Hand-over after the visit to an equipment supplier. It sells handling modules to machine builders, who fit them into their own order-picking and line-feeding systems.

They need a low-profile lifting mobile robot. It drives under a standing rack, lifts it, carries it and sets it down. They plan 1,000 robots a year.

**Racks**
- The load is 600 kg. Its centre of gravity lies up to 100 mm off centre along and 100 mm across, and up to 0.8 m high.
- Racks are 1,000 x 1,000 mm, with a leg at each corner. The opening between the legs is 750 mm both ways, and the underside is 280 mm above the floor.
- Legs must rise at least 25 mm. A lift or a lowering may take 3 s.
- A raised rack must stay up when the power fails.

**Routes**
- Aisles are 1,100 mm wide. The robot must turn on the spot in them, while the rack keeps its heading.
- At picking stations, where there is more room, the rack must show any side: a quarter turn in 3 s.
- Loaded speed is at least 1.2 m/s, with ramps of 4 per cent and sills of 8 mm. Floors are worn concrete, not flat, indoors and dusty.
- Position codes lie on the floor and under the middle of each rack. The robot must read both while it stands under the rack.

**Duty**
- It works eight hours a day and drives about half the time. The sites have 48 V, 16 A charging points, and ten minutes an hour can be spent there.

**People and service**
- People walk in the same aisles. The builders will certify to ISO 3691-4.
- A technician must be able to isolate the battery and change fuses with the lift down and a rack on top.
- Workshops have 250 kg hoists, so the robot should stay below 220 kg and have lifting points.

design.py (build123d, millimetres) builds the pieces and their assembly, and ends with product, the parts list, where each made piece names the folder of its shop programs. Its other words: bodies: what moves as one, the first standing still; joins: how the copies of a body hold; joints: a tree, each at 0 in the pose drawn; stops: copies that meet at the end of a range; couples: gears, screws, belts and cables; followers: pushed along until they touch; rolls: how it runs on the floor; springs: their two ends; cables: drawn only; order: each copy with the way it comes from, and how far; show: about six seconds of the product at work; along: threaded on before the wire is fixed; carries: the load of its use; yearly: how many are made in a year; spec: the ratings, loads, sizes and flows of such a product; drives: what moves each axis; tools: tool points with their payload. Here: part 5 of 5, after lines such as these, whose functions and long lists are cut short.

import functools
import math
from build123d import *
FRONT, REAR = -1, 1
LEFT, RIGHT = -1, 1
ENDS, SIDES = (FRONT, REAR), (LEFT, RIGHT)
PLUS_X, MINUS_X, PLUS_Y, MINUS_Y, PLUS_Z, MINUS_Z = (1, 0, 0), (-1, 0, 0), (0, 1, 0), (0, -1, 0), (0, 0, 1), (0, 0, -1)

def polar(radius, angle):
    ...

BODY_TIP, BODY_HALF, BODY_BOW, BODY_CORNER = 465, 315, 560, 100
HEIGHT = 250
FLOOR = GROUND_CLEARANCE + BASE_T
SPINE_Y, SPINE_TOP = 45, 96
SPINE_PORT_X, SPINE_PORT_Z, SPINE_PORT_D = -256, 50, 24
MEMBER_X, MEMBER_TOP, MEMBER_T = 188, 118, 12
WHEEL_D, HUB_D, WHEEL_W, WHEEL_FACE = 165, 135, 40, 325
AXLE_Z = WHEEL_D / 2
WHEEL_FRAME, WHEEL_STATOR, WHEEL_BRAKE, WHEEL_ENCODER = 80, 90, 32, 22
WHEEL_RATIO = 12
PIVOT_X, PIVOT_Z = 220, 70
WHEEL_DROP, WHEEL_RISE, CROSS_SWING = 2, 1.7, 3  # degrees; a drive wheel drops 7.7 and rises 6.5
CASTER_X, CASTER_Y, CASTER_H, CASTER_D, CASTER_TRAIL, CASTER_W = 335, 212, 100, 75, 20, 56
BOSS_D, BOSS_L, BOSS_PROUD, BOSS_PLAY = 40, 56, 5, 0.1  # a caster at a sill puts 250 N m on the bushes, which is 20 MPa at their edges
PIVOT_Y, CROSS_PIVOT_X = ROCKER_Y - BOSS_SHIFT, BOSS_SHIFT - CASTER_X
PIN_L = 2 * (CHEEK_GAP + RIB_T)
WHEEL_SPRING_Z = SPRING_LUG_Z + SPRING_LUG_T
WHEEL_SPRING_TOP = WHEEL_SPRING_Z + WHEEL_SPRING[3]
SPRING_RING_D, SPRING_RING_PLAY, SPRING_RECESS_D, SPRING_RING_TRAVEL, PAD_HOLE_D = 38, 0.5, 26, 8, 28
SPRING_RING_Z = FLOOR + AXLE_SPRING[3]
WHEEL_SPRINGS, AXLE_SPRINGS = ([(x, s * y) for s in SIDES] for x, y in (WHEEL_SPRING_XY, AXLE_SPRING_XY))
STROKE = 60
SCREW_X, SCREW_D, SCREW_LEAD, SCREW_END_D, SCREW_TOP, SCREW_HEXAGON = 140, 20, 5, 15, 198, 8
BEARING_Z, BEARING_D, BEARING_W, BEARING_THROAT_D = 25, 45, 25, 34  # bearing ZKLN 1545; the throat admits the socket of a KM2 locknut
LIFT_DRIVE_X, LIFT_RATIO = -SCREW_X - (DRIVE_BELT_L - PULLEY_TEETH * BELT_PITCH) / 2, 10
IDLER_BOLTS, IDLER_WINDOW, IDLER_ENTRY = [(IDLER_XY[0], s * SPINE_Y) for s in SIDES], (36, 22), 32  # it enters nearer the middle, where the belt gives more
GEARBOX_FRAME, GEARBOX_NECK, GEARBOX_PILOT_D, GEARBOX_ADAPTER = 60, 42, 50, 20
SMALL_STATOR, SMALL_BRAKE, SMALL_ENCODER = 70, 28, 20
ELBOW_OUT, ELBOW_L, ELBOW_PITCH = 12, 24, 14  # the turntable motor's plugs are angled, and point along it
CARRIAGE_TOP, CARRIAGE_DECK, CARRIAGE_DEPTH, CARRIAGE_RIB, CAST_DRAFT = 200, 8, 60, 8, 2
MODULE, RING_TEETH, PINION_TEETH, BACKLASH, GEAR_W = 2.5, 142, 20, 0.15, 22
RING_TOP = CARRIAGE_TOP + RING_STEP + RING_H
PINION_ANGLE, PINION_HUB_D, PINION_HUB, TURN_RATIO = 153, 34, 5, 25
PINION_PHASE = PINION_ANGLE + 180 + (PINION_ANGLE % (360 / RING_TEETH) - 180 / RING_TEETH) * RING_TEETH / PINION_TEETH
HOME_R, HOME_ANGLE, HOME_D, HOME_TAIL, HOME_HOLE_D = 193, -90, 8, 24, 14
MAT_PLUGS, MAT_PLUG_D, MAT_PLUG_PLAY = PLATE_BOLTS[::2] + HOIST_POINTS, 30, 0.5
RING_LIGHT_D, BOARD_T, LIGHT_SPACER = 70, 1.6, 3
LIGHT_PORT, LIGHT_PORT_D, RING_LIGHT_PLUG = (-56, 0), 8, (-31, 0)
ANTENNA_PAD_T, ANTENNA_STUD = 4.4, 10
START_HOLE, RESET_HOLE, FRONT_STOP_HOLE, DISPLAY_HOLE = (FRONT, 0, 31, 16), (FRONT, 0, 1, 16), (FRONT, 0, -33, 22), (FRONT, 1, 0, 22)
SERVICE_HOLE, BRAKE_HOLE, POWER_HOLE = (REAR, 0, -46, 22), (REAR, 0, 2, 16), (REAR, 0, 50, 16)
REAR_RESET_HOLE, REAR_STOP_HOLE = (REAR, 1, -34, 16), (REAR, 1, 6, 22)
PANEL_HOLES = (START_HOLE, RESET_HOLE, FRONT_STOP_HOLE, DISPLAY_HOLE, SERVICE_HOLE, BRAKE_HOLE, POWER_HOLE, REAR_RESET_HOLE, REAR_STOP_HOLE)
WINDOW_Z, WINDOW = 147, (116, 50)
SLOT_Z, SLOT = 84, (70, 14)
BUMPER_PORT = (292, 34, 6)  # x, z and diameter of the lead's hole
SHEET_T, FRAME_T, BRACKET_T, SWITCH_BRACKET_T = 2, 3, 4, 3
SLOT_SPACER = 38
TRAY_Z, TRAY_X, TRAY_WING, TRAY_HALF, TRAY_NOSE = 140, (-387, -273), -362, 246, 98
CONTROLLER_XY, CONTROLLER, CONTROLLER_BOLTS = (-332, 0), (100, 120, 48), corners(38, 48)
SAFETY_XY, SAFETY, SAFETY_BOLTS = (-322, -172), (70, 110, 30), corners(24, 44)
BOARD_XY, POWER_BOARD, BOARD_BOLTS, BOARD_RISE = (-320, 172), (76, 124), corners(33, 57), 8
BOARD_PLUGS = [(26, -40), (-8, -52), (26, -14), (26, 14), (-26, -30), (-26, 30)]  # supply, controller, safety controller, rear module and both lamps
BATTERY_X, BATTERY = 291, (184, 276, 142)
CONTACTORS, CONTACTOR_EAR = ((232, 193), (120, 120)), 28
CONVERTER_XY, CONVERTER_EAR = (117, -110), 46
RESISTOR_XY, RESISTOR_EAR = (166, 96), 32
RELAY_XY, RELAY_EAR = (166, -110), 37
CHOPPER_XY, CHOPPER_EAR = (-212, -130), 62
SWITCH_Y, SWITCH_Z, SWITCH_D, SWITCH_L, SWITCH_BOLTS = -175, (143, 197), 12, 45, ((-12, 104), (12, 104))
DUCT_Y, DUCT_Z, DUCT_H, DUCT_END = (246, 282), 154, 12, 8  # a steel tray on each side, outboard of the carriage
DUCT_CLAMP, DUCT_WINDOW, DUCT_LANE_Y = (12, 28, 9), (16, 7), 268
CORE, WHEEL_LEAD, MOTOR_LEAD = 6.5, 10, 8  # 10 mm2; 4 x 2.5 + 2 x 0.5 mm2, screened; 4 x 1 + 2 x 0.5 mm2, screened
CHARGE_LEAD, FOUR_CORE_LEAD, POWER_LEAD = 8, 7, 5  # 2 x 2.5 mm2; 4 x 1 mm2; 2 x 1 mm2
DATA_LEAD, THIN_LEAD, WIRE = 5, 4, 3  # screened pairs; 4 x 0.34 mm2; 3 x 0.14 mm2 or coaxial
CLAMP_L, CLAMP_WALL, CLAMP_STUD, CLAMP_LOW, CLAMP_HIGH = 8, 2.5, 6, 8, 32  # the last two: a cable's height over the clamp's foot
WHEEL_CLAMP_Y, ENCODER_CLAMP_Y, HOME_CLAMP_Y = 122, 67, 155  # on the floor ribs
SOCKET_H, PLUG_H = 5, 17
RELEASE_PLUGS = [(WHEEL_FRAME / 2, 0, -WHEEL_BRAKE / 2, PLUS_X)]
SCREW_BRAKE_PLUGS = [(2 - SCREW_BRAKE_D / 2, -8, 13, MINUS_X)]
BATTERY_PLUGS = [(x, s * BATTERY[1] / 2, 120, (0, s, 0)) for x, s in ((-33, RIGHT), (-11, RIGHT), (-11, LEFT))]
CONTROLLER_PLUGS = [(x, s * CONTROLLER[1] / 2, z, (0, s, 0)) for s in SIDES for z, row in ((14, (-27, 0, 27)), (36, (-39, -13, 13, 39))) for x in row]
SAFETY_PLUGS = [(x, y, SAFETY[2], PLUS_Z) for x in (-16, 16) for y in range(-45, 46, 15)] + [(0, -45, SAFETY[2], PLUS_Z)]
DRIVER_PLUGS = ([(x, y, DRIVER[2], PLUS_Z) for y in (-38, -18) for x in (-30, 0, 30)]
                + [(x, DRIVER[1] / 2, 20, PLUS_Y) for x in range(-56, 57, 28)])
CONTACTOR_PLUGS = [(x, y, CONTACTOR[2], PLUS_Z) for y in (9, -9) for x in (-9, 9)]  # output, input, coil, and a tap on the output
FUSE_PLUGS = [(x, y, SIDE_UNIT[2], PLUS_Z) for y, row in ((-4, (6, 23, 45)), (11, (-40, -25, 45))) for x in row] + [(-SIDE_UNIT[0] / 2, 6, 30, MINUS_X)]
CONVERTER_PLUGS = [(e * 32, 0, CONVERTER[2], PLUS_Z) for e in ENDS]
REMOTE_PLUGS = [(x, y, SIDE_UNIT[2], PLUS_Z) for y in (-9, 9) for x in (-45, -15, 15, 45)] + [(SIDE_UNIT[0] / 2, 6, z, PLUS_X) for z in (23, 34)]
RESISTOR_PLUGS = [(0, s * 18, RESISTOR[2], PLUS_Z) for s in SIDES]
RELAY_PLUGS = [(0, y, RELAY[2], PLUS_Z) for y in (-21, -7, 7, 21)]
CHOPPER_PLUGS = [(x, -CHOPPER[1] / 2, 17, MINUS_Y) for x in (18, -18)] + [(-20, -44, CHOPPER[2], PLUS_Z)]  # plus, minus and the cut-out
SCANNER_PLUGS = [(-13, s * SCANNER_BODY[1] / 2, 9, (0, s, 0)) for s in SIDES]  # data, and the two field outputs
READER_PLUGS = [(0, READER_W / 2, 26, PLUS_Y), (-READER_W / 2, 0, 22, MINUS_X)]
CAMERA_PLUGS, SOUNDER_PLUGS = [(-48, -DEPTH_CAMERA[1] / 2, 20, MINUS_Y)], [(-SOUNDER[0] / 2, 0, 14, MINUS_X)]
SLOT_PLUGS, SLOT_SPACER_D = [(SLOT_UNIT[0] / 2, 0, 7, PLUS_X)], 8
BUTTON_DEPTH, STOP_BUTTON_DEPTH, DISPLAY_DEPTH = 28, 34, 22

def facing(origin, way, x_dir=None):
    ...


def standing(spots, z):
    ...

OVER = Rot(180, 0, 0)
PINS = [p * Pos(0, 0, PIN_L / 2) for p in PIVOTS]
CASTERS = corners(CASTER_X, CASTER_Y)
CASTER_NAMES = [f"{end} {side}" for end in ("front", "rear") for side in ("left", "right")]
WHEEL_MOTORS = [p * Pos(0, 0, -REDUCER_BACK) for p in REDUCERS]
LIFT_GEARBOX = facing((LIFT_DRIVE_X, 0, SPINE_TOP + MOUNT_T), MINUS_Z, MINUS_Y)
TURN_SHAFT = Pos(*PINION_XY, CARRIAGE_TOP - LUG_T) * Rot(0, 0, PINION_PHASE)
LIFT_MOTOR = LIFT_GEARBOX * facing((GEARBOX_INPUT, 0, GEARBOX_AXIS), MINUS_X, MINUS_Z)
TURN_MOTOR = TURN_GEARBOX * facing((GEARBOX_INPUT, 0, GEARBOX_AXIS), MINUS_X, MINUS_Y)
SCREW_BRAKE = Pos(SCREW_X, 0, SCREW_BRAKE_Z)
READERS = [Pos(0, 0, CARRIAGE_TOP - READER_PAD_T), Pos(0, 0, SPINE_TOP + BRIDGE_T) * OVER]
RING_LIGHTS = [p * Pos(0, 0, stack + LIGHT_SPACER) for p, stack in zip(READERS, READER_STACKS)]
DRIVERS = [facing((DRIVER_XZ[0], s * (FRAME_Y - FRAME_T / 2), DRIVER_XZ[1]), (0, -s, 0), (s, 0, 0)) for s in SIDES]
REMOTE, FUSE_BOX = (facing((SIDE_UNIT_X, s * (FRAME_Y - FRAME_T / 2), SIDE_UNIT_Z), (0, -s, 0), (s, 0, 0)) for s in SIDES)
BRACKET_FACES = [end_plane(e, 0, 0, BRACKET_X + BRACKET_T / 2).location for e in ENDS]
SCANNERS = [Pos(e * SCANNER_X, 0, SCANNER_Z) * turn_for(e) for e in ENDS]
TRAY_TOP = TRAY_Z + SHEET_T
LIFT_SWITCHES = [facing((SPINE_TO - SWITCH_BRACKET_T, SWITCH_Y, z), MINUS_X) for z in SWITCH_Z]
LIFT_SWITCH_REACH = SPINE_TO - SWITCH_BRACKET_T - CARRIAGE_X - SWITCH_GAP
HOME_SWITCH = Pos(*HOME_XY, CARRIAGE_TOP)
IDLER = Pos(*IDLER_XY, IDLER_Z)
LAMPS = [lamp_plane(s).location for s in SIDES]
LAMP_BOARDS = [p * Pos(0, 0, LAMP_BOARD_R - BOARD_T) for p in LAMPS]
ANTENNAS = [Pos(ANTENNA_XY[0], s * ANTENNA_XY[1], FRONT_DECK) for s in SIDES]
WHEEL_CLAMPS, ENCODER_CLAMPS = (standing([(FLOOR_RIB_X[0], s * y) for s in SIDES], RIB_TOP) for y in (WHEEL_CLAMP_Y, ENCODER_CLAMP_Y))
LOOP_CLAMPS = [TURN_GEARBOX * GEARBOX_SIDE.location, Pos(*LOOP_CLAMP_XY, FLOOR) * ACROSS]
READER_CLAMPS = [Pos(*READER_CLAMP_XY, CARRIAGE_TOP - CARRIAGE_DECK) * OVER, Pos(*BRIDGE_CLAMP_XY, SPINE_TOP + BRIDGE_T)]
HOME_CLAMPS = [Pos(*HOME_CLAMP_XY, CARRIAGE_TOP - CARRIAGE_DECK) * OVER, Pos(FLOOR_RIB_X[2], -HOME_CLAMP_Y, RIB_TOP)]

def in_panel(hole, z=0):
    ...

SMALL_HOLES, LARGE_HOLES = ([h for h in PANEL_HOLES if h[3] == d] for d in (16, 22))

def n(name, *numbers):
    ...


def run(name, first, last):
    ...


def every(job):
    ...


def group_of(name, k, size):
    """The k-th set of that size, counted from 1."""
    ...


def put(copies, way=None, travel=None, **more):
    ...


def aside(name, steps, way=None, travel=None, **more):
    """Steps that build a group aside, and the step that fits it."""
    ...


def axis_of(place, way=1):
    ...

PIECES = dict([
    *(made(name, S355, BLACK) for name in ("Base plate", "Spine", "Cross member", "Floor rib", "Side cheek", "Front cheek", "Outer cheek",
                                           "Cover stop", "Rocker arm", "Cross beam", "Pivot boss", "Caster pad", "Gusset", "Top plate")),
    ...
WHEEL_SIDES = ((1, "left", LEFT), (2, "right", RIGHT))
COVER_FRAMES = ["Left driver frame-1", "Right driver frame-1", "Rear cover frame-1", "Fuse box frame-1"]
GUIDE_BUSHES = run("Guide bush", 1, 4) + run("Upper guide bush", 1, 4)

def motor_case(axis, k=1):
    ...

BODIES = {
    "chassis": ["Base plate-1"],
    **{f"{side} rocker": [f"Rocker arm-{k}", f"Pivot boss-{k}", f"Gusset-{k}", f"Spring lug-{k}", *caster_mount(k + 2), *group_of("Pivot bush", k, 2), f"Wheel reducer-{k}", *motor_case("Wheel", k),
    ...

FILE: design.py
# Steel is MAG welded with fillet seams. The covers' parts are bonded with methacrylate adhesive on lands that are masked from the paint
JOINS = [
    *([copy, "Base plate-1", "weld"] for copy in [*n("Spine", 1, 2), "Cross member-1", *n("Side cheek", 1, 2), "Front cheek-1", *run("Outer cheek", 1, 3), *run("Floor rib", 1, 6),
                                                 *n("Skirt", 1, 2), *run("Cover stop", 1, 6)]),
    *(join for k in (1, 2) for join in (
        [f"Spine-{k}", "Cross member-1", "weld"], [f"Spine-{k}", "Front cheek-1", "weld"], [f"Side cheek-{k}", "Cross member-1", "weld"],
        [f"Front caster pad-{k}", "Cross beam-1", "weld"], *([f"Heel gusset-{k}", copy, "weld"] for copy in ("Cross beam-1", f"Front caster pad-{k}")),
        [f"Gusset-{k}", f"Caster pad-{k}", "weld"], *([f"{name}-{k}", f"Rocker arm-{k}", "weld"] for name in ("Caster pad", "Gusset", "Spring lug")),
        [f"Tyre-{k}", f"Wheel hub-{k}", "overmould"],
        [f"Safety edge-{k}", f"Skirt-{k}", "glue"], [f"Lamp lens-{k}", "Front wall-1", "glue"], [f"Roller cage-{k}", f"Ball nut-{k}", "rests"])),
    *([f"Floor rib-{k}", f"Spine-{2 - k % 2}", "weld"] for k in range(1, 7)),
    *([f"Pivot boss-{k}", rocker, "weld"] for k, rocker in enumerate(("Rocker arm-1", "Rocker arm-2", "Cross beam-1"), 1)),
    *([bush, f"Pivot boss-{k}", "press"] for k in (1, 2, 3) for bush in group_of("Pivot bush", k, 2)),
    *(join for k in range(1, 5) for join in ([f"Guide post-{k}", f"Post socket-{k}", "press"], [f"Bracket dowel-{k}", "Base plate-1", "press"])),
    *([dowel, f"Wheel hub-{k}", "press"] for k in (1, 2) for dowel in group_of("Wheel dowel", k, 2)),
    *([bush, "Carriage-1", "press"] for bush in GUIDE_BUSHES),
    *([f"{name} {pin}-1", seat, "press"] for name, seat in (("Race", "Carriage-1"), ("Plate", "Turntable flange-1")) for pin in ("dowel", "diamond pin")),
    *([nut, frame, "press"] for k, frame in enumerate(COVER_FRAMES, 1) for nut in group_of("Clinch nut", k, 2)),
    *([standoff, "Electronics tray-1", "press"] for standoff in run("Board standoff", 1, 4)),
    *([copy, wall, "glue"] for wall, copies in (("Front wall-1", ("Front deck-1", "Left-hand surround-1", "Right-hand surround-2")),
                                                ("Rear wall-1", ("Rear deck-1", "Right-hand surround-1", "Left-hand surround-2"))) for copy in copies),
    *([copy, "Top plate-1", "glue"] for copy in ("Mat-1", *run("Mat plug", 1, len(MAT_PLUGS)))),
    ["Strap pad-1", "Battery strap-1", "glue"], *([rivet, "Top plate-1", "press"] for rivet in run("Drive rivet", 1, 4)),
]


def hinge(name, on_body, at, axis, **more):
    return {"name": name, "type": "hinge", "on": on_body, "moves": name, "at": list(at), "axis": list(axis), **more}


CASTER_CARRIERS = ("cross rocker", "cross rocker", "left rocker", "right rocker")
JOINTS = [
    *(joint for _, side, s in WHEEL_SIDES for joint in (
        hinge(f"{side} rocker", "chassis", (PIVOT_X, s * PIVOT_Y, PIVOT_Z), PLUS_Y, range=[-WHEEL_DROP, WHEEL_RISE], holds_by="load"),
        hinge(f"{side} wheel", f"{side} rocker", (0, s * (WHEEL_FACE - WHEEL_W / 2), AXLE_Z), MINUS_Y),
        hinge(f"{side} rotor", f"{side} rocker", (0, s * 150, AXLE_Z), MINUS_Y))),
    hinge("cross rocker", "chassis", (CROSS_PIVOT_X, 0, PIVOT_Z), PLUS_X, range=[-CROSS_SWING, CROSS_SWING], holds_by="load"),
    *({"name": f"{side} spring ring", "type": "slide", "on": "chassis", "moves": f"{side} spring ring", "at": [*spot, SPRING_RING_Z], "axis": list(PLUS_Z), "range": [-SPRING_RING_TRAVEL, 0]}
      for (_, side, _), spot in zip(WHEEL_SIDES, AXLE_SPRINGS)),
    *(joint for name, carrier, (x, y) in zip(CASTER_NAMES, CASTER_CARRIERS, CASTERS) for joint in (
        hinge(f"{name} fork", carrier, (x, y, CASTER_H - 10), PLUS_Z),
        hinge(f"{name} caster", f"{name} fork", (x + CASTER_TRAIL, y, CASTER_D / 2), MINUS_Y))),
    {"name": "lift", "type": "slide", "on": "chassis", "moves": "carriage", "at": [0, 0, CARRIAGE_TOP], "axis": list(PLUS_Z), "range": [0, STROKE]},
    hinge("front screw", "chassis", (-SCREW_X, 0, BEARING_Z), PLUS_Z),
    hinge("rear screw", "chassis", (SCREW_X, 0, BEARING_Z), PLUS_Z),
    hinge("idler", "chassis", IDLER.position, PLUS_Z),
    hinge("lift shaft", "chassis", LIFT_GEARBOX.position, PLUS_Z),
    hinge("lift rotor", "chassis", LIFT_MOTOR.position, PLUS_Y),
    hinge("turntable", "carriage", (0, 0, RING_TOP), PLUS_Z),
    hinge("pinion", "carriage", TURN_SHAFT.position, PLUS_Z),
    hinge("turn rotor", "carriage", TURN_MOTOR.position, PLUS_Y),
]

STOPS = [
    *({"joint": f"{side} rocker", "at": swing, "between": [f"Rocker arm-{k}", buffer]}
      for k, side, _ in WHEEL_SIDES for swing, buffer in zip((-WHEEL_DROP, WHEEL_RISE), group_of("Buffer", k, 2))),
    {"joint": "cross rocker", "at": CROSS_SWING, "between": ["Cross beam-1", "Buffer-5"]},
    {"joint": "cross rocker", "at": -CROSS_SWING, "between": ["Cross beam-1", "Buffer-6"]},
    *({"joint": f"{side} spring ring", "at": 0, "between": [f"Spring ring-{k}", f"Large washer-{k + 2}"]} for k, side, _ in WHEEL_SIDES),
    {"joint": "lift", "at": 0, "between": ["Guide bush-1", "Post socket-1"]},
    {"joint": "lift", "at": STROKE, "between": ["Carriage-1", "Stop washer-1"]},
]

FOLLOWERS = [{"joint": f"{side} spring ring", "between": [f"Spring ring-{k}", f"Front caster pad-{k}"], "toward": 1} for k, side, _ in WHEEL_SIDES]

SPRINGS = [spring for (k, side, _), wheel, axle in zip(WHEEL_SIDES, WHEEL_SPRINGS, AXLE_SPRINGS) for spring in (
    {"copy": f"Wheel spring-{k}", "from": [f"{side} rocker", [*wheel, WHEEL_SPRING_Z]], "to": ["chassis", [*wheel, WHEEL_SPRING_TOP]]},
    {"copy": f"Axle spring-{k}", "from": ["chassis", [*axle, FLOOR]], "to": [f"{side} spring ring", [*axle, SPRING_RING_Z]]})]

COUPLES = [
    *({"follows": f"{side} rotor", "drive": f"{side} wheel", "ratio": WHEEL_RATIO, "between": [f"Wheel rotor-{k}", f"Wheel output-{k}"], "unit": True} for k, side, _ in WHEEL_SIDES),
    {"follows": "front screw", "drive": "lift", "ratio": -360 / SCREW_LEAD, "between": ["Ball screw-1", "Ball nut-1"], "unit": True},
    {"follows": "rear screw", "drive": "front screw", "between": ["Screw pulley-2", "Screw pulley-1"], "belt": "Screw belt-1"},
    {"follows": "idler", "drive": "front screw", "between": ["Idler roller-1", "Screw pulley-1"], "belt": "Screw belt-1", "crossed": True},  # it runs on the belt's back
    {"follows": "lift shaft", "drive": "front screw", "between": ["Drive pulley-1", "Input pulley-1"], "belt": "Drive belt-1"},
    {"follows": "lift rotor", "drive": "lift shaft", "ratio": LIFT_RATIO, "between": ["Lift rotor-1", "Lift shaft-1"], "unit": True},
    {"follows": "pinion", "drive": "turntable", "ratio": -RING_TEETH / PINION_TEETH, "between": ["Pinion-1", "Geared race-1"]},
    {"follows": "turn rotor", "drive": "pinion", "ratio": TURN_RATIO, "between": ["Turn rotor-1", "Turn shaft-1"], "unit": True},
]

# Turntable: 1.27 N m x 25 x 7.1 x 0.85; at the peak the pinion's key bears 86 MPa.
# The drivers limit the peaks of lift and turntable. The screw brake alone holds the 4.4 N m with which the load runs back, should a belt fail.
DRIVES = [
    *({"joint": f"{side} wheel", "by": [f"Wheel stator-{k}", f"Wheel rotor-{k}"], "rated": 27, "peak": 80, "speed": 1500, "brake": True} for k, side, _ in WHEEL_SIDES),
    {"joint": "lift", "by": ["Lift stator-1", "Lift rotor-1"], "rated": 12400, "peak": 18000, "speed": 25, "brake": True},
    {"joint": "turntable", "by": ["Turn stator-1", "Turn rotor-1"], "rated": 190, "peak": 380, "speed": 100, "brake": True},
]


def caster_steps(k):
    """A rear caster's wheels are swivelled half a turn forward for the two screws above them."""
    caster, bolts = put([f"Caster {part}-{k}" for part in ("plate", "fork", "wheels")], MINUS_Z, 30), group_of("Caster screw", k, 4)
    if CASTERS[k - 1][0] < 0:
        return [caster, put(bolts, MINUS_Z, 30)]
    return [caster, put(bolts[1::2], MINUS_Z, 30), put(bolts[::2], MINUS_Z, 30, aside={f"Caster wheels-{k}": [-2 * CASTER_TRAIL, 0, 0]})]


def pin_steps(k):
    return [put(f"Pivot pin-{k}", axis_of(PINS[k - 1]), PIN_L + 1), put(group_of("Pin screw", k, 2), axis_of(PINS[k - 1]), 15)]


def side_steps(k, s):
    out, inward = (0, s, 0), (0, -s, 0)
    return [
        *aside(f"side rocker {k}", [
            put(f"Rocker arm-{k}"), put(f"Pivot boss-{k}", out, BOSS_L), put(f"Caster pad-{k}", inward, 20), put(f"Gusset-{k}", PLUS_Z, 20), put(f"Spring lug-{k}", inward, 20),
            put(f"Pivot bush-{2 * k - 1}", out, 25), put(f"Pivot bush-{2 * k}", inward, 25), *caster_steps(k + 2),
            put([f"Wheel reducer-{k}", f"Wheel output-{k}", f"Wheel rotor-{k}", *motor_case("Wheel", k)], inward, 60),
            put(group_of("Reducer screw", k, 8), inward, 30)], PLUS_Z, 160),
        *pin_steps(k),
        *aside(f"wheel {k}", [put(f"Wheel hub-{k}"), put(f"Tyre-{k}", in_place="poured"), put(group_of("Wheel dowel", k, 2), inward, 40)], out, 50),
        put(group_of("Wheel screw", k, 6), out, 25)]


def spring_steps(axis, *on_top):
    """A press holds each washer down on its spring while the screw is started."""
    return [put(n(f"{axis} spring tube", 1, 2), PLUS_Z, 40), put(n(f"{axis} spring", 1, 2), PLUS_Z, 80), *(put(copies, PLUS_Z, 15) for copies in on_top), put(every(f"{axis} spring screw"), PLUS_Z, 105)]


def shaft_end_steps(k, way):
    return [put(f"Shaft washer-{k}", way, 10), put(f"Shaft screw-{k}", way, 20)]


def cartridge_steps(k, upper, **way):
    """A ball screw is built up on the bench, where its locknut clamps pulleys and bearing against its shoulder."""
    return aside(f"screw {k}", [
        put([f"Ball screw-{k}", f"Ball nut-{k}"]), put(f"Screw key-{k + 2}", PLUS_X, 8), put(upper, MINUS_Z, 80), put(f"Screw key-{k}", PLUS_X, 8), put(f"Screw pulley-{k}", MINUS_Z, 60),
        put(f"Bearing housing-{k}", MINUS_Z, 40), put([f"Bearing outer ring-{k}", f"Bearing inner ring-{k}"], MINUS_Z, 35), put(f"Locknut-{k}", MINUS_Z, 12)], **way)


def frame_steps(*numbers):
    return [step for k in numbers for step in (
        *aside(f"cover frame {k}", [put(COVER_FRAMES[k - 1]), put(group_of("Clinch nut", k, 2), MINUS_Z, 5)], path=[[0, 3 * (-1) ** k, 0], [0, 0, 20], [0, 60 * (-1) ** k, 0]]),
        put(group_of("Frame screw", k, 2), PLUS_Z, 15))]


def panel_steps(end):
    buttons = {START_HOLE: "Start button-1", RESET_HOLE: "Reset button-1", FRONT_STOP_HOLE: "Stop button-1", DISPLAY_HOLE: "Display-1", SERVICE_HOLE: "Service port-1",
               BRAKE_HOLE: "Service button-1", POWER_HOLE: "Service button-2", REAR_RESET_HOLE: "Reset button-2", REAR_STOP_HOLE: "Stop button-2"}
    nuts = {h: f"{size} panel nut-{k}" for size, holes in (("Small", SMALL_HOLES), ("Large", LARGE_HOLES)) for k, h in enumerate(holes, 1)}
    return [step for h in PANEL_HOLES if h[0] == end for step in (put(buttons[h], axis_of(in_panel(h)), 45), put(nuts[h], axis_of(in_panel(h), -1), 40))]


def cover_path(end):
    """Off its seats, clear of the wheels, and up."""
    return [[0, 0, 1], [end * 25, 0, 0], [0, 0, 240]]


BATTERY_PATH = [[0, 0, 4], [3, 0, 0], [0, 0, 100], [0, -480, 0]]

# Screws into metal take medium thread locker. All welding, the machining of the welded frame and its coating come before anything else is fitted.
# The rear screw enters its belt 20 nearer the front one, and the drive pulley 9, so that the belts pass the flanges; both are tensioned
# before the carriage comes. The shoulder screws seat on the ball nuts and leave them afloat. Each sensor head is levelled once, by shims under its foot.
# Service: isolator and fuses are reached through the hatch in the right wall, with the lift down and a rack on it. The upper pane comes out through
# the centre ring. The robot is hoisted by four eye bolts in the plate. Wheels come off from the side and casters from below. The covers draw off
# under the raised plate; if the battery is dead, a hand charger on the contacts raises it. The battery lifts out to the left under the plate turned
# across, once the rear cover, its left frame and the strap are off; the sensor head stays. The plate comes off by the screws under the
# centre ring. Under the raised carriage an angle key reaches both tensioners; for a new belt the carriage comes off.
ORDER = [
    put("Base plate-1"),
    put(n("Spine", 1, 2), PLUS_Z, 20), put(["Cross member-1", "Front cheek-1"], PLUS_Z, 110), put(n("Side cheek", 1, 2), PLUS_Z, 110),
    put(run("Outer cheek", 1, 3), PLUS_Z, 20), put(run("Floor rib", 1, 6), PLUS_Z, 80), put(n("Skirt", 1, 2), PLUS_Z, 40), put(run("Cover stop", 1, 6), PLUS_Z, 20),
    put(run("Buffer", 1, 6), PLUS_Z, 20), put(run("Bracket dowel", 1, 4), PLUS_Z, 15), put(n("Frame grommet", 1, 2), PLUS_X, 16), put(n("Skirt grommet", 1, 2), PLUS_Y, 8),
    *(put(f"Spine grommet-{k}", (0, s, 0), 14) for k, _, s in WHEEL_SIDES), put(n("Wire saddle", 9, 10), PLUS_Z, 12),
    put("Switch bracket-1", MINUS_X, 10), put(every("Switch bracket screw"), MINUS_X, 15),
    *(step for k, _, s in WHEEL_SIDES for step in side_steps(k, s)),
    *spring_steps("Axle", n("Spring ring", 1, 2), n("Large washer", 3, 4)),
    *aside("front axle", [put("Cross beam-1"), put("Pivot boss-3", MINUS_X, BOSS_L), *(put(f"Front caster pad-{k}", (0, s, 0), 160) for k, _, s in WHEEL_SIDES),
                          put(n("Heel gusset", 1, 2), MINUS_Z, 70), put("Pivot bush-5", MINUS_X, 25), put("Pivot bush-6", PLUS_X, 25), *caster_steps(1), *caster_steps(2)], PLUS_Z, 130),
    *pin_steps(3),
    *(step for k in range(1, 5) for step in aside(f"post {k}", [put(f"Post socket-{k}"), put(f"Guide post-{k}", PLUS_Z, 50)], PLUS_Z, 120)), put(every("Socket screw"), PLUS_Z, 20),
    *spring_steps("Wheel", n("Large washer", 1, 2)),
    put([*n("Contactor", 1, 2), "Precharge resistor-1", "Release relay-1", "Brake chopper-1", "Converter-1"], PLUS_Z, 100), put(every("Power unit screw"), PLUS_Z, 120),
    put("Floor pane-1", PLUS_Z, 80), put(every("Pane screw"), PLUS_Z, 15),
    *cartridge_steps(1, "Input pulley-1", way=PLUS_Z, travel=100),
    *cartridge_steps(2, ["Screw brake disc-1", "Screw brake-1"], path=[[0, 0, 10], [-20, 0, 0], [0, 0, 100]]),
    put("Screw belt-1", in_place="wound"),  # endless: it lies round the front pulley, and the rear screw comes down into its slack
    put(every("Housing screw"), MINUS_Z, 30), put(every("Screw brake screw"), PLUS_Z, 20),
    *aside("tensioner", [put("Idler plate-1"), put("Idler spacer-1", MINUS_Z, 10), put(["Idler axle-1", "Idler roller-1"], MINUS_Z, 10), put("Idler screw-1", MINUS_Z, 50)],
           path=[[0, 2, 0], [-IDLER_ENTRY, 0, 0], [0, -5, 0], [0, 0, 70]]),
    put(every("Idler plate screw"), PLUS_Z, 20),
    *aside("lift drive", [put("Gearbox plate-1"), put(["Lift gearbox-1", "Lift shaft-1", "Lift rotor-1", *motor_case("Lift")], PLUS_Z, 45), put(every("Lift gearbox screw"), MINUS_Z, 20),
                          put("Shaft key-1", MINUS_Y, 8), put("Drive pulley-1", MINUS_Z, 35), *shaft_end_steps(1, MINUS_Z)], path=[[9, 0, 0], [0, 0, 150]]),
    put("Drive belt-1", in_place="wound"),  # endless: it lies round the input pulley, and the drive pulley comes down into its slack
    put(every("Mount screw"), PLUS_Z, 20),
    *aside("floor reader", [put("Reader bridge-1"), put("Code reader-2", PLUS_Z, 25), put(run("Light spacer", 5, 8), MINUS_Z, 10), put("Ring light-2", MINUS_Z, 20),
                            put(every("Lower reader screw"), MINUS_Z, 20)], PLUS_Z, 60),
    put(every("Bridge screw"), PLUS_Z, 15), put(run("Wire saddle", 1, 8), PLUS_Z, 120),
    put([*n("Motor lead clamp", 1, 2), *n("Encoder lead clamp", 1, 2), "Twin lead clamp-2", *n("Signal lead clamp", 2, 4)], PLUS_Z, 12),
    put(run("Cable tray pillar", 1, 4), PLUS_Z, 15), put(n("Cable tray", 1, 2), PLUS_Z, 15), put(run("Tray clamp", 1, 4), PLUS_Z, 15), put(every("Cable tray screw"), PLUS_Z, 25),
    put(n("Roller cage", 1, 2), PLUS_Z, 100), put(run("Nut roller", 1, 4), PLUS_Z, 40),
    put(run("Tray pillar", 1, 4), PLUS_Z, 15),
    *aside("electronics", [put("Electronics tray-1"), put(run("Board standoff", 1, 4), MINUS_Z, 12), put(["Controller-1", "Safety controller-1", "Power board-1"], PLUS_Z, 15),
                           put(every("Controller screw"), MINUS_Z, 12), put(every("Board screw"), PLUS_Z, 10)], PLUS_Z, 120),
    put(every("Tray screw"), PLUS_Z, 15),
    *frame_steps(1, 2),
    *(step for k, _, s in WHEEL_SIDES for step in (put(f"Servo driver-{k}", path=[[0, 0, 1], [0, 0, 170]]), put(group_of("Driver screw", k, 4), (0, s, 0), 12))),
    *aside("lift carriage", [
        put("Carriage-1"), put(run("Guide bush", 1, 4), MINUS_Z, 35), put(run("Upper guide bush", 1, 4), PLUS_Z, 70), put(["Race dowel-1", "Race diamond pin-1"], PLUS_Z, 15),
        put(n("Thrust plate", 1, 2), MINUS_Z, 10), put(every("Thrust plate screw"), MINUS_Z, 15),
        put(["Turn gearbox-1", "Turn shaft-1", "Turn rotor-1", *motor_case("Turn")], MINUS_Z, 50), put(every("Turn gearbox screw"), PLUS_Z, 25),
        put("Pinion key-1", (*polar(1, PINION_PHASE), 0), 8), put("Pinion-1", PLUS_Z, 35), *shaft_end_steps(2, PLUS_Z),
        put("Home switch-1", PLUS_Z, 30), put("Home switch nut-1", MINUS_Z, 20), put(n("Signal lead clamp", 1, 3), MINUS_Z, 12), put("Twin lead clamp-1", MINUS_X, 12),
        put("Bore liner-1", PLUS_Z, 20), put(every("Liner screw"), PLUS_Z, 15),
        put("Code reader-1", MINUS_Z, 25), put(run("Light spacer", 1, 4), PLUS_Z, 10), put("Ring light-1", PLUS_Z, 20), put(every("Upper reader screw"), PLUS_Z, 30),
        put("Upper pane-1", PLUS_Z, 30), put(every("Upper pane screw"), PLUS_Z, 30)], PLUS_Z, 220),
    put(run("Stop washer", 1, 4), PLUS_Z, 15), put(every("Stop screw"), PLUS_Z, 25), put(run("Wave washer", 1, 4), PLUS_Z, 60), put(run("Shoulder screw", 1, 4), PLUS_Z, 110),
    put(n("Switch nut", 1, 3), MINUS_Y, 30), put(n("Lift switch", 1, 2), PLUS_X, 40), put(n("Switch nut", 2, 4), PLUS_X, 20),
    put(["Inner race-1", "Geared race-1"], PLUS_Z, 50), put(every("Race screw"), PLUS_Z, 50),
    put("Gear guard-1", PLUS_Z, 45), put(every("Guard screw"), PLUS_Z, 45),
    put("Battery tray-1", path=[[0, 0, 27], [290, 0, 0]]), put(every("Battery tray screw"), PLUS_Z, 15),
    *(step for k, e in enumerate(ENDS, 1) for step in aside(f"sensor head {k}", [
        put(f"Sensor bracket-{k}"), put(("Depth camera-1", "Sounder-1")[k - 1], (e, 0, 0), 70), put(group_of("Sensor screw", k, 4), (-e, 0, 0), 15),
        put(group_of("Slot spacer", k, 2), (e, 0, 0), 10), put(("Low sensor-1", "Charging contacts-1")[k - 1], (e, 0, 0), 15), put(group_of("Slot unit screw", k, 2), (-e, 0, 0), 50),
        put(f"Laser scanner-{k}", PLUS_Z, 15), put(group_of("Scanner screw", k, 2), PLUS_Z, 10)], PLUS_Z, 200)),
    put(every("Bracket screw"), PLUS_Z, 220),
    put("Battery-1", path=BATTERY_PATH),
    *aside("hold-down", [put("Battery strap-1"), put("Strap pad-1", MINUS_Z, 10)], PLUS_Z, 220), put(every("Strap screw"), PLUS_Z, 15),
    *frame_steps(3, 4),
    *(step for (k, _, s), unit in zip(WHEEL_SIDES, ("Rear module-1", "Fuse box-1")) for step in (put(unit, path=[[0, -5 * s, 0], [0, 0, 50]]), put(group_of("Side unit screw", k, 2), (0, s, 0), 12))),
    put("Safety edge-1", MINUS_X, 220), put("Safety edge-2", PLUS_X, 220),
    *(step for k, _, s in WHEEL_SIDES for step in (put(n("Bumper end cap", k, k + 2), (0, s, 0), 15), put(n("End cap screw", k, k + 2), (0, s, 0), 15))),
    *aside("front cover", [
        put("Front wall-1"), put("Left-hand surround-1", MINUS_Y, 15), put("Right-hand surround-2", PLUS_Y, 15), *panel_steps(FRONT),
        *(step for k, p in enumerate(LAMPS, 1) for step in (put(f"Lamp lens-{k}", axis_of(p, -1), 30), put(f"Lamp board-{k}", axis_of(p, -1), 10), put(group_of("Lamp screw", k, 2), axis_of(p, -1), 12))),
        put("Front deck-1", PLUS_Z, 50), put(n("Antenna", 1, 2), PLUS_Z, 15), put(n("Antenna nut", 1, 2), MINUS_Z, 10)], path=cover_path(FRONT)),
    *aside("rear cover", [put("Rear wall-1"), put("Right-hand surround-1", MINUS_Y, 15), put("Left-hand surround-2", PLUS_Y, 15), *panel_steps(REAR), put("Rear deck-1", PLUS_Z, 50)], path=cover_path(REAR)),
    put(every("Cover screw"), PLUS_Z, 20), put("Hatch lid-1", PLUS_Y, 15), put(every("Hatch screw"), PLUS_Y, 20),
    *aside("load plate", [put("Turntable flange-1"), put(["Plate dowel-1", "Plate diamond pin-1"], PLUS_Z, 15), put("Top plate-1", PLUS_Z, 20), put(every("Plate screw"), PLUS_Z, 20),
                          put(["Mat-1", "Rating plate-1"], PLUS_Z, 10), put(run("Mat plug", 1, len(MAT_PLUGS)) + run("Drive rivet", 1, 4), PLUS_Z, 10)], PLUS_Z, 30),
    put(every("Flange screw"), PLUS_Z, 40),
    put("Centre ring-1", PLUS_Z, 20), put(every("Centre ring screw"), PLUS_Z, 15),
]

# ---------------------------------------------------------------- harness

BEND = 3.6  # radius of a bend, in diameters of the cable
SPINE_LANES, SPINE_LANE_Z, MEMBER_LANE_Z, LANE_PITCH = (4.5, -1), 12, 7, 6
HOME_LOOP = [(49, -y, FLOOR + 8) for y in (HOME_R, HOME_CLAMP_Y)]
RED, BLUE, ORANGE, GREEN, YELLOW, GREY = (f"{colour} rubber" for colour in ("red", "blue", "orange", "green", "yellow", "grey"))


def mouth(place, socket=(0, 0, 0, MINUS_Z), out=0, body="chassis"):
    """Where a lead leaves a part, and which way."""
    plane = Plane(place * facing(socket[:3], socket[3])).offset(out)
    return body, plane.origin, plane.z_dir


def plugs(place, row, body="chassis"):
    return [mouth(place, socket, PLUG_H, body) for socket in row]


def motor_plugs(place, frame, stator, brake, encoder, body):
    return plugs(place, [(-frame / 2, 0, z, MINUS_X) for z in (12 - stator, -stator - brake - encoder / 2)], body)


def clamped(place, height, *along, across=0):
    """Points of the straight line through a clamp."""
    return [(place * Pos(x, across, height)).position for x in along]


def spine_run(side, lane, *along):
    """Points of one of the six lanes through a spine's saddles."""
    return [(x, side * (SPINE_Y + SPINE_LANES[lane // 3]), SPINE_TOP + SPINE_LANE_Z + LANE_PITCH * (lane % 3)) for x in along]


def member_run(lane, *along):
    return [(MEMBER_X, y, MEMBER_TOP + MEMBER_LANE_Z + LANE_PITCH * lane) for y in along]


def floor_run(z, *along):
    """Through both floor saddles and both spines."""
    return [(SPINE_PORT_X, y, z) for y in along]


def tray_run(side, across, *along):
    return [(x, side * (DUCT_LANE_Y + across), DUCT_Z + SHEET_T + DUCT_WINDOW[1] / 2) for x in along]


def cable(d, finish, start, end, out, back, *way, carried=0):
    """It runs straight out of each plug, and round the corners of its way between. The first corners may be carried with the start."""
    points = [start[1], start[1] + start[2] * out, *map(Vector, way), end[1] + end[2] * back, end[1]]
    through = [start]
    for k, (before, corner, after) in enumerate(zip(points, points[1:], points[2:])):
        a, b = (corner - before).normalized(), (after - corner).normalized()
        half = math.radians(a.get_angle(b)) / 2
        leg, body = max(BEND * d * math.tan(half), 2), start[0] if k < carried else end[0]
        middle = [(body, corner + (b - a).normalized() * leg * math.tan(half / 2), (a + b).normalized())] if half > 0.3 else []
        through += [(body, corner - a * leg, a), *middle, (body, corner + b * leg, b)]
    through.append((end[0], end[1], -end[2]))
    return {"d": d, "finish": finish, "through": [[body, [round(v, 2) for v in at], [round(v, 3) for v in heading]] for body, at, heading in through]}


PACK_PLUS, PACK_MINUS, PACK_BUS = plugs(Pos(BATTERY_X, 0, FLOOR + SHEET_T), BATTERY_PLUGS)
K1, K2 = (plugs(place, CONTACTOR_PLUGS) for place in standing(CONTACTORS, FLOOR))
FUSES, PRECHARGE, RELEASE = plugs(FUSE_BOX, FUSE_PLUGS), plugs(Pos(*RESISTOR_XY, FLOOR), RESISTOR_PLUGS), plugs(Pos(*RELAY_XY, FLOOR), RELAY_PLUGS)
CONVERTER_OUT, CONVERTER_IN = plugs(Pos(*CONVERTER_XY, FLOOR), CONVERTER_PLUGS)
CHOPPER_PLUS, CHOPPER_MINUS, CHOPPER_CUT_OUT, SCREW_BRAKE_IN = plugs(Pos(*CHOPPER_XY, FLOOR), CHOPPER_PLUGS) + plugs(SCREW_BRAKE, SCREW_BRAKE_PLUGS)
LEFT_DRIVER, RIGHT_DRIVER = (plugs(place, DRIVER_PLUGS) for place in DRIVERS)
MAIN, SAFE, REAR_IO = plugs(Pos(*CONTROLLER_XY, TRAY_TOP), CONTROLLER_PLUGS), plugs(Pos(*SAFETY_XY, TRAY_TOP), SAFETY_PLUGS), plugs(REMOTE, REMOTE_PLUGS)
BOARD = [mouth(Pos(*BOARD_XY, TRAY_Z + BOARD_RISE), (x, y, BOARD_T, PLUS_Z)) for x, y in BOARD_PLUGS]
LEFT_MOTOR, RIGHT_MOTOR = (motor_plugs(place, WHEEL_FRAME, WHEEL_STATOR, WHEEL_BRAKE, WHEEL_ENCODER, f"{side} rocker") for place, (_, side, _) in zip(WHEEL_MOTORS, WHEEL_SIDES))
LEFT_BRAKE, RIGHT_BRAKE = (plugs(place * Pos(0, 0, -WHEEL_STATOR), RELEASE_PLUGS, f"{side} rocker")[0] for place, (_, side, _) in zip(WHEEL_MOTORS, WHEEL_SIDES))
LIFT_PLUGS = motor_plugs(LIFT_MOTOR, GEARBOX_FRAME, SMALL_STATOR, SMALL_BRAKE, SMALL_ENCODER, "chassis")
TURN_PLUGS = [mouth(TURN_MOTOR, (-GEARBOX_FRAME / 2 - ELBOW_OUT, y, z, PLUS_Z), ELBOW_L, "carriage") for y, z in ((0, 12 - SMALL_STATOR), (ELBOW_PITCH, -SMALL_STATOR - SMALL_BRAKE - SMALL_ENCODER / 2))]
UPPER_READER, LOWER_READER = (plugs(place * OVER, READER_PLUGS, body) for place, body in zip(READERS, ("carriage", "chassis")))
UPPER_LIGHT, LOWER_LIGHT = (mouth(place, (*RING_LIGHT_PLUG, BOARD_T + WIRE / 2, MINUS_X), body=body) for place, body in zip(RING_LIGHTS, ("carriage", "chassis")))
FRONT_SCANNER, REAR_SCANNER = (plugs(place, SCANNER_PLUGS) for place in SCANNERS)
CAMERA, SPEAKER = (plugs(place * Pos(0, WINDOW_Z), row)[0] for place, row in zip(BRACKET_FACES, (CAMERA_PLUGS, SOUNDER_PLUGS)))
LOW_SENSOR, CONTACTS = (plugs(place * Pos(0, SLOT_Z, SLOT_SPACER), SLOT_PLUGS)[0] for place in BRACKET_FACES)
PANEL = {h: mouth(in_panel(h), out={FRONT_STOP_HOLE: STOP_BUTTON_DEPTH, REAR_STOP_HOLE: STOP_BUTTON_DEPTH, DISPLAY_HOLE: DISPLAY_DEPTH}.get(h, BUTTON_DEPTH)) for h in PANEL_HOLES}
EDGES = [mouth(Pos(e * BUMPER_PORT[0], -BODY_HALF, BUMPER_PORT[1]), (0, 0, 0, PLUS_Y)) for e in ENDS]

LAMP_PLUGS, AERIALS = [mouth(place) for place in LAMP_BOARDS], [mouth(place, out=ANTENNA_STUD) for place in ANTENNAS]
END_SWITCHES, HOME = [mouth(place, out=SWITCH_L - LIFT_SWITCH_REACH) for place in LIFT_SWITCHES], mouth(HOME_SWITCH, out=HOME_TAIL, body="carriage")

# Rails. The pack has one pair of power leads, to the isolator and fuse box beside it, where every rail is fused
#   48 V drives, 60 A: contactors K1 and K2 in series, right driver, left driver; 54 A with all four motors at their rating.
#     K1 closes first and charges the drivers at 1 A through the resistor across K2, which follows after 1 s.
#     The chopper lies on the drivers' side, and takes what the motors return when the pack is full or cut off.
#     Every lead on this rail is 10 mm2, those of resistor and chopper too; the drivers limit the current in the motors' leads.
#   48 V logic, 5 A: converter. 48 V brake release, 3 A: release relay. Charging, 25 A: 16 A from the contacts through the diode.
#   24 V, 6 A: converter to the power board, which has electronic fuses for controller (3 A), safety controller (2 A), rear module (2 A) and lamps (0.5 A).
#     These and the converter's own reset when the isolator is turned off and on.
#   The controller's lead has four cores: 24 V, ground, and the two signals by which it switches the lamps on the power board.
#   The controller and the rear module feed their sensors and the drivers' logic through the same leads that carry the data.
# Drivers, 20 A rated and 60 A peak a channel, each with a brake output in the motor's lead
#   Left driver: left wheel (19 A) and lift (10 A) with their encoders, and the screw brake, which it closes if screw and motor disagree.
#   Right driver: right wheel (19 A) and turntable (10 A) with theirs.
# Stop circuit
#   Both stop buttons, both safety edges and the field outputs of both scanners are two-channel inputs of the safety controller. Its lead to
#   each driver brings it the wheel's encoder signal, by which it limits the speed and switches the fields, and carries the stop, torque-off
#   and brake signals. At a stop the motors brake on a ramp (category 1 to IEC 60204-1). At standstill, or after 2 s at most, it takes the
#   torque away, closes all brakes and drops K1 and K2, until a reset button is pressed. The chopper's thermal cut-out drops both at once.
#   While the brake button is held, the release relay feeds the wheel brakes directly, with K1 and K2 open and the controllers off.
#   With a flat pack a hand charger on the contacts feeds it.
# Inputs
#   Controller: front scanner's data, depth camera, low sensor, code readers, display, start button and antennas.
#   Rear module: rear scanner's data, battery bus, lift and home switches, power button and service port; it also drives the sounder.
#   The power button is passed on to the wake line of the battery.
# The plugs latch, and are drawn with their units. Each lead of a cover has a loop, so that it is plugged with the cover held 240 up.
# The drives' feed lies in the right tray, and the drivers' links run along the floor and through both spines. The runs on spines and cross member
# lie in saddles, and the wheels' leads are clamped on a floor rib. Cable ties are left out
# The four loops to the carriage hang slack by its stroke, and are drawn with fixed corners
CABLES = [
    # 48 V
    cable(CORE, RED, PACK_PLUS, FUSES[1], 26, 26),
    cable(CORE, BLUE, PACK_MINUS, FUSES[2], 26, 26),
    cable(CORE, RED, FUSES[0], K1[1], 12, 10),
    cable(CORE, RED, K1[0], K2[1], 24, 24),
    cable(CORE, RED, K2[0], RIGHT_DRIVER[9], 25, 37, (179, 202, 122), *tray_run(RIGHT, -3.5, 147, -109)),
    cable(CORE, BLUE, FUSES[6], RIGHT_DRIVER[8], 3, 21, *tray_run(RIGHT, 3.5, 129, -101), (-173, 291, 178)),
    cable(CORE, RED, RIGHT_DRIVER[3], LEFT_DRIVER[5], 6, 6, *floor_run(54, 183, -183)),
    cable(CORE, BLUE, RIGHT_DRIVER[0], LEFT_DRIVER[2], 5, 5, *floor_run(46, 182, -182)),
    cable(CORE, RED, K1[3], PRECHARGE[1], 23, 6, (173, 143, 128)),
    cable(CORE, RED, K2[3], PRECHARGE[0], 51, 49),
    cable(CORE, RED, CHOPPER_PLUS, LEFT_DRIVER[0], 8, 8),
    cable(CORE, BLUE, CHOPPER_MINUS, LEFT_DRIVER[1], 11, 11),
    cable(CHARGE_LEAD, RED, CONTACTS, FUSES[5], 12, 15, (387, 142, 131)),
    cable(POWER_LEAD, RED, FUSES[3], CONVERTER_IN, 3, 32, *member_run(0, 80, -89)),
    cable(THIN_LEAD, RED, FUSES[4], RELEASE[3], 3, 23, *member_run(1, 82, -116)),
    # Motors with their brakes, encoders and the drive bus
    cable(WHEEL_LEAD, ORANGE, LEFT_MOTOR[0], LEFT_DRIVER[4], 20, 18, *clamped(WHEEL_CLAMPS[0], CLAMP_LOW, 9, -41), carried=1),
    cable(DATA_LEAD, GREEN, LEFT_MOTOR[1], LEFT_DRIVER[3], 20, 4, *clamped(ENCODER_CLAMPS[0], CLAMP_LOW, 9, -26), (-183, -130, 63), carried=1),
    cable(WHEEL_LEAD, ORANGE, RIGHT_MOTOR[0], RIGHT_DRIVER[4], 20, 18, *clamped(WHEEL_CLAMPS[1], CLAMP_LOW, 9, -41), carried=1),
    cable(DATA_LEAD, GREEN, RIGHT_MOTOR[1], RIGHT_DRIVER[5], 20, 3, *clamped(ENCODER_CLAMPS[1], CLAMP_LOW, 23, -26), (-183, 127, 54), carried=1),
    cable(MOTOR_LEAD, ORANGE, LIFT_PLUGS[0], LEFT_DRIVER[8], 65, 65),
    cable(DATA_LEAD, GREEN, LIFT_PLUGS[1], LEFT_DRIVER[7], 53, 41),
    cable(MOTOR_LEAD, ORANGE, TURN_PLUGS[0], RIGHT_DRIVER[1], 108, 7, *clamped(LOOP_CLAMPS[1], ELBOW_OUT, -117, 12, across=-ELBOW_PITCH / 2), carried=1),
    cable(DATA_LEAD, GREEN, TURN_PLUGS[1], RIGHT_DRIVER[2], 166, 12, *clamped(LOOP_CLAMPS[1], ELBOW_OUT, -125, 15, across=ELBOW_PITCH / 2), (-216, 216, 33), carried=1),
    cable(DATA_LEAD, ORANGE, SCREW_BRAKE_IN, LEFT_DRIVER[6], 8, 24, (36, -37, 107), *spine_run(LEFT, 0, 20, -196), (-174, -213, 157)),
    cable(DATA_LEAD, GREY, MAIN[6], LEFT_DRIVER[9], 5, 17, (-286, -108, 187)),
    cable(DATA_LEAD, GREY, MAIN[13], RIGHT_DRIVER[6], 3, 36),
    # Brake release
    cable(WIRE, ORANGE, LEFT_BRAKE, RELEASE[1], 78, 17),
    cable(WIRE, ORANGE, RIGHT_BRAKE, RELEASE[2], 49, 28, *member_run(2, 88, -103)),
    cable(WIRE, GREY, PANEL[BRAKE_HOLE], RELEASE[0], 16, 15, (412, -132, 67), (393, -142, 68), (204, -153, 182)),
    # 24 V
    cable(POWER_LEAD, RED, CONVERTER_OUT, BOARD[0], 13, 33, *spine_run(LEFT, 1, 75, -251)),
    cable(FOUR_CORE_LEAD, RED, BOARD[1], MAIN[11], 22, 7),
    cable(THIN_LEAD, RED, BOARD[2], SAFE[6], 40, 16),
    cable(THIN_LEAD, RED, BOARD[3], REAR_IO[9], 57, 3, (-252, -156, 103), *tray_run(LEFT, -5.5, -109, 129)),
    # Stop circuit
    cable(THIN_LEAD, YELLOW, PANEL[FRONT_STOP_HOLE], SAFE[2], 21, 22, (-380, -107, 173), (-395, -85, 212)),
    cable(THIN_LEAD, YELLOW, PANEL[REAR_STOP_HOLE], SAFE[9], 14, 19, (201, 231, 168), *spine_run(RIGHT, 5, 160, -189), (-195, -30, 127), (-254, -61, 140), (-315, -123, 192)),
    cable(THIN_LEAD, YELLOW, EDGES[0], SAFE[1], 18, 16, (-338, -242, 203)),
    cable(THIN_LEAD, YELLOW, EDGES[1], SAFE[7], 22, 30, (239, -298, 93), (182, -293, 129), *tray_run(LEFT, -0.5, 133, -100), (-141, -272, 139)),
    cable(THIN_LEAD, YELLOW, FRONT_SCANNER[1], SAFE[4], 7, 17),
    cable(THIN_LEAD, YELLOW, REAR_SCANNER[1], SAFE[8], 5, 20, (387, 143, 139), (184, 155, 133), *spine_run(RIGHT, 4, 66, -178), (-259, 34, 140)),
    cable(WIRE, YELLOW, PANEL[RESET_HOLE], SAFE[3], 12, 15, (-386, -136, 55), (-386, -159, 55), (-386, -159, 204)),
    cable(WIRE, YELLOW, PANEL[REAR_RESET_HOLE], SAFE[10], 6, 27, (198, 255, 125), *spine_run(RIGHT, 3, 75, -185), (-195, -24, 120), (-249, -89, 132)),
    cable(DATA_LEAD, YELLOW, SAFE[0], LEFT_DRIVER[10], 22, 12, (-299, -210, 204)),
    cable(DATA_LEAD, YELLOW, SAFE[13], RIGHT_DRIVER[7], 20, 11, (-253, 266, 180)),
    cable(WIRE, YELLOW, SAFE[11], K1[2], 12, 8, (-262, 34, 189), *spine_run(RIGHT, 1, -191, 64), (193, 171, 123)),
    cable(WIRE, YELLOW, SAFE[12], K2[2], 19, 13, (-279, -56, 196), (-260, 38, 141), *spine_run(RIGHT, 0, -183, 65)),
    cable(WIRE, YELLOW, CHOPPER_CUT_OUT, SAFE[14], 4, 24, (-286, -203, 180)),
    cable(WIRE, GREY, SAFE[5], MAIN[4], 12, 4, (-342, -128, 201)),
    # Sensors, panels and antennas
    cable(THIN_LEAD, GREY, FRONT_SCANNER[0], MAIN[10], 44, 16),
    cable(DATA_LEAD, GREY, CAMERA, MAIN[7], 19, 26, (-402, 101, 85)),
    cable(THIN_LEAD, GREY, LOW_SENSOR, MAIN[0], 50, 24),
    cable(THIN_LEAD, GREY, UPPER_READER[0], MAIN[1], 16, 20, *clamped(READER_CLAMPS[0], CLAMP_HIGH, -8, 50), *clamped(READER_CLAMPS[1], CLAMP_HIGH, 92, -17), *spine_run(LEFT, 2, -89, -179), (-290, -84, 151), carried=3),
    cable(THIN_LEAD, GREY, LOWER_READER[0], MAIN[9], 14, 29, (0, 55, 164), *spine_run(RIGHT, 2, -86, -179), (-217, 39, 133)),
    cable(THIN_LEAD, GREY, PANEL[DISPLAY_HOLE], MAIN[8], 17, 30, (-391, 142, 32), (-401, 107, 32), (-402, 107, 156)),
    cable(WIRE, GREY, PANEL[START_HOLE], MAIN[3], 13, 35, (-401, -110, 31), (-371, -110, 31)),
    cable(WIRE, GREY, AERIALS[0], MAIN[5], 30, 4, (-375, -168, 198)),
    cable(WIRE, GREY, AERIALS[1], MAIN[12], 8, 176, (-166, 298, 180)),
    cable(DATA_LEAD, GREY, MAIN[2], REAR_IO[8], 10, 3, (-305, -111, 192), (-262, -172, 196), (-187, -231, 179), *tray_run(LEFT, 5, -104, 129)),
    cable(THIN_LEAD, GREY, REAR_SCANNER[0], REAR_IO[4], 5, 7, (388, -138, 147)),
    cable(THIN_LEAD, GREY, PACK_BUS, REAR_IO[0], 3, 3),
    cable(WIRE, GREY, END_SWITCHES[0], REAR_IO[2], 9, 6),
    cable(WIRE, GREY, END_SWITCHES[1], REAR_IO[6], 8, 56),
    cable(THIN_LEAD, GREY, HOME, REAR_IO[3], 16, 8, *clamped(HOME_CLAMPS[0], CLAMP_HIGH, 21), *HOME_LOOP, *clamped(HOME_CLAMPS[1], CLAMP_HIGH, -19, 62), (173, -175, 80), (219, -175, 80), carried=2),
    cable(DATA_LEAD, GREY, PANEL[SERVICE_HOLE], REAR_IO[5], 12, 109, (203, -182, 119)),
    cable(WIRE, GREY, PANEL[POWER_HOLE], REAR_IO[1], 12, 8, (405, -93, 36), (405, -171, 36), (404, -171, 129)),
    # Lights and sound
    cable(THIN_LEAD, GREY, LAMP_PLUGS[0], BOARD[4], 16, 51, (-331, -282, 141), (-350, -210, 191)),
    cable(THIN_LEAD, GREY, LAMP_PLUGS[1], BOARD[5], 14, 40, (-287, 303, 123)),
    cable(WIRE, GREY, UPPER_READER[1], UPPER_LIGHT, 17, 25),
    cable(WIRE, GREY, LOWER_READER[1], LOWER_LIGHT, 13, 21),
    cable(WIRE, GREY, SPEAKER, REAR_IO[7], 3, 8, (386, -140, 141)),
]

product = {
    "name": "Low-profile lifting mobile robot, 600 kg",
    "yearly": 1000,
    "pieces": PIECES,
    "bodies": BODIES,
    "joins": JOINS,
    "joints": JOINTS,
    "stops": STOPS,
    "couples": COUPLES,
    "followers": FOLLOWERS,
    "springs": SPRINGS,
    "drives": DRIVES,
    "tools": [{"on": "Top plate-1", "at": [0, 0, HEIGHT], "payload_kg": 600}],
    "carries": [{"on": ["Top plate-1"], "newtons": 5900}],
    "rolls": {"along": list(MINUS_X), "wheels": [["left wheel", "Tyre-1"], ["right wheel", "Tyre-2"], *([f"{name} caster", f"Caster wheels-{k}"] for k, name in enumerate(CASTER_NAMES, 1))]},
    "cables": CABLES,
    "order": ORDER,
    "show": [{"light": True, "move": {"roll": 300}, "seconds": 1}, {"move": {"lift": STROKE}, "seconds": 2.4}, {"move": {"turntable": 180}, "seconds": 2.2},
             {"move": {"lift": 0}, "seconds": 2.4}, {"move": {"roll": 0}, "seconds": 1}],
    "spec": {"size": [950, 650, HEIGHT], "grams": 193000, "volts": 48, "run_hours": 8,
             "loads": [{"on": "Top plate-1", "newtons": 5900, "way": list(MINUS_Z), "at": [100, 100, HEIGHT]}]},  # a rack off centre; its weight is spread, not on one point
}
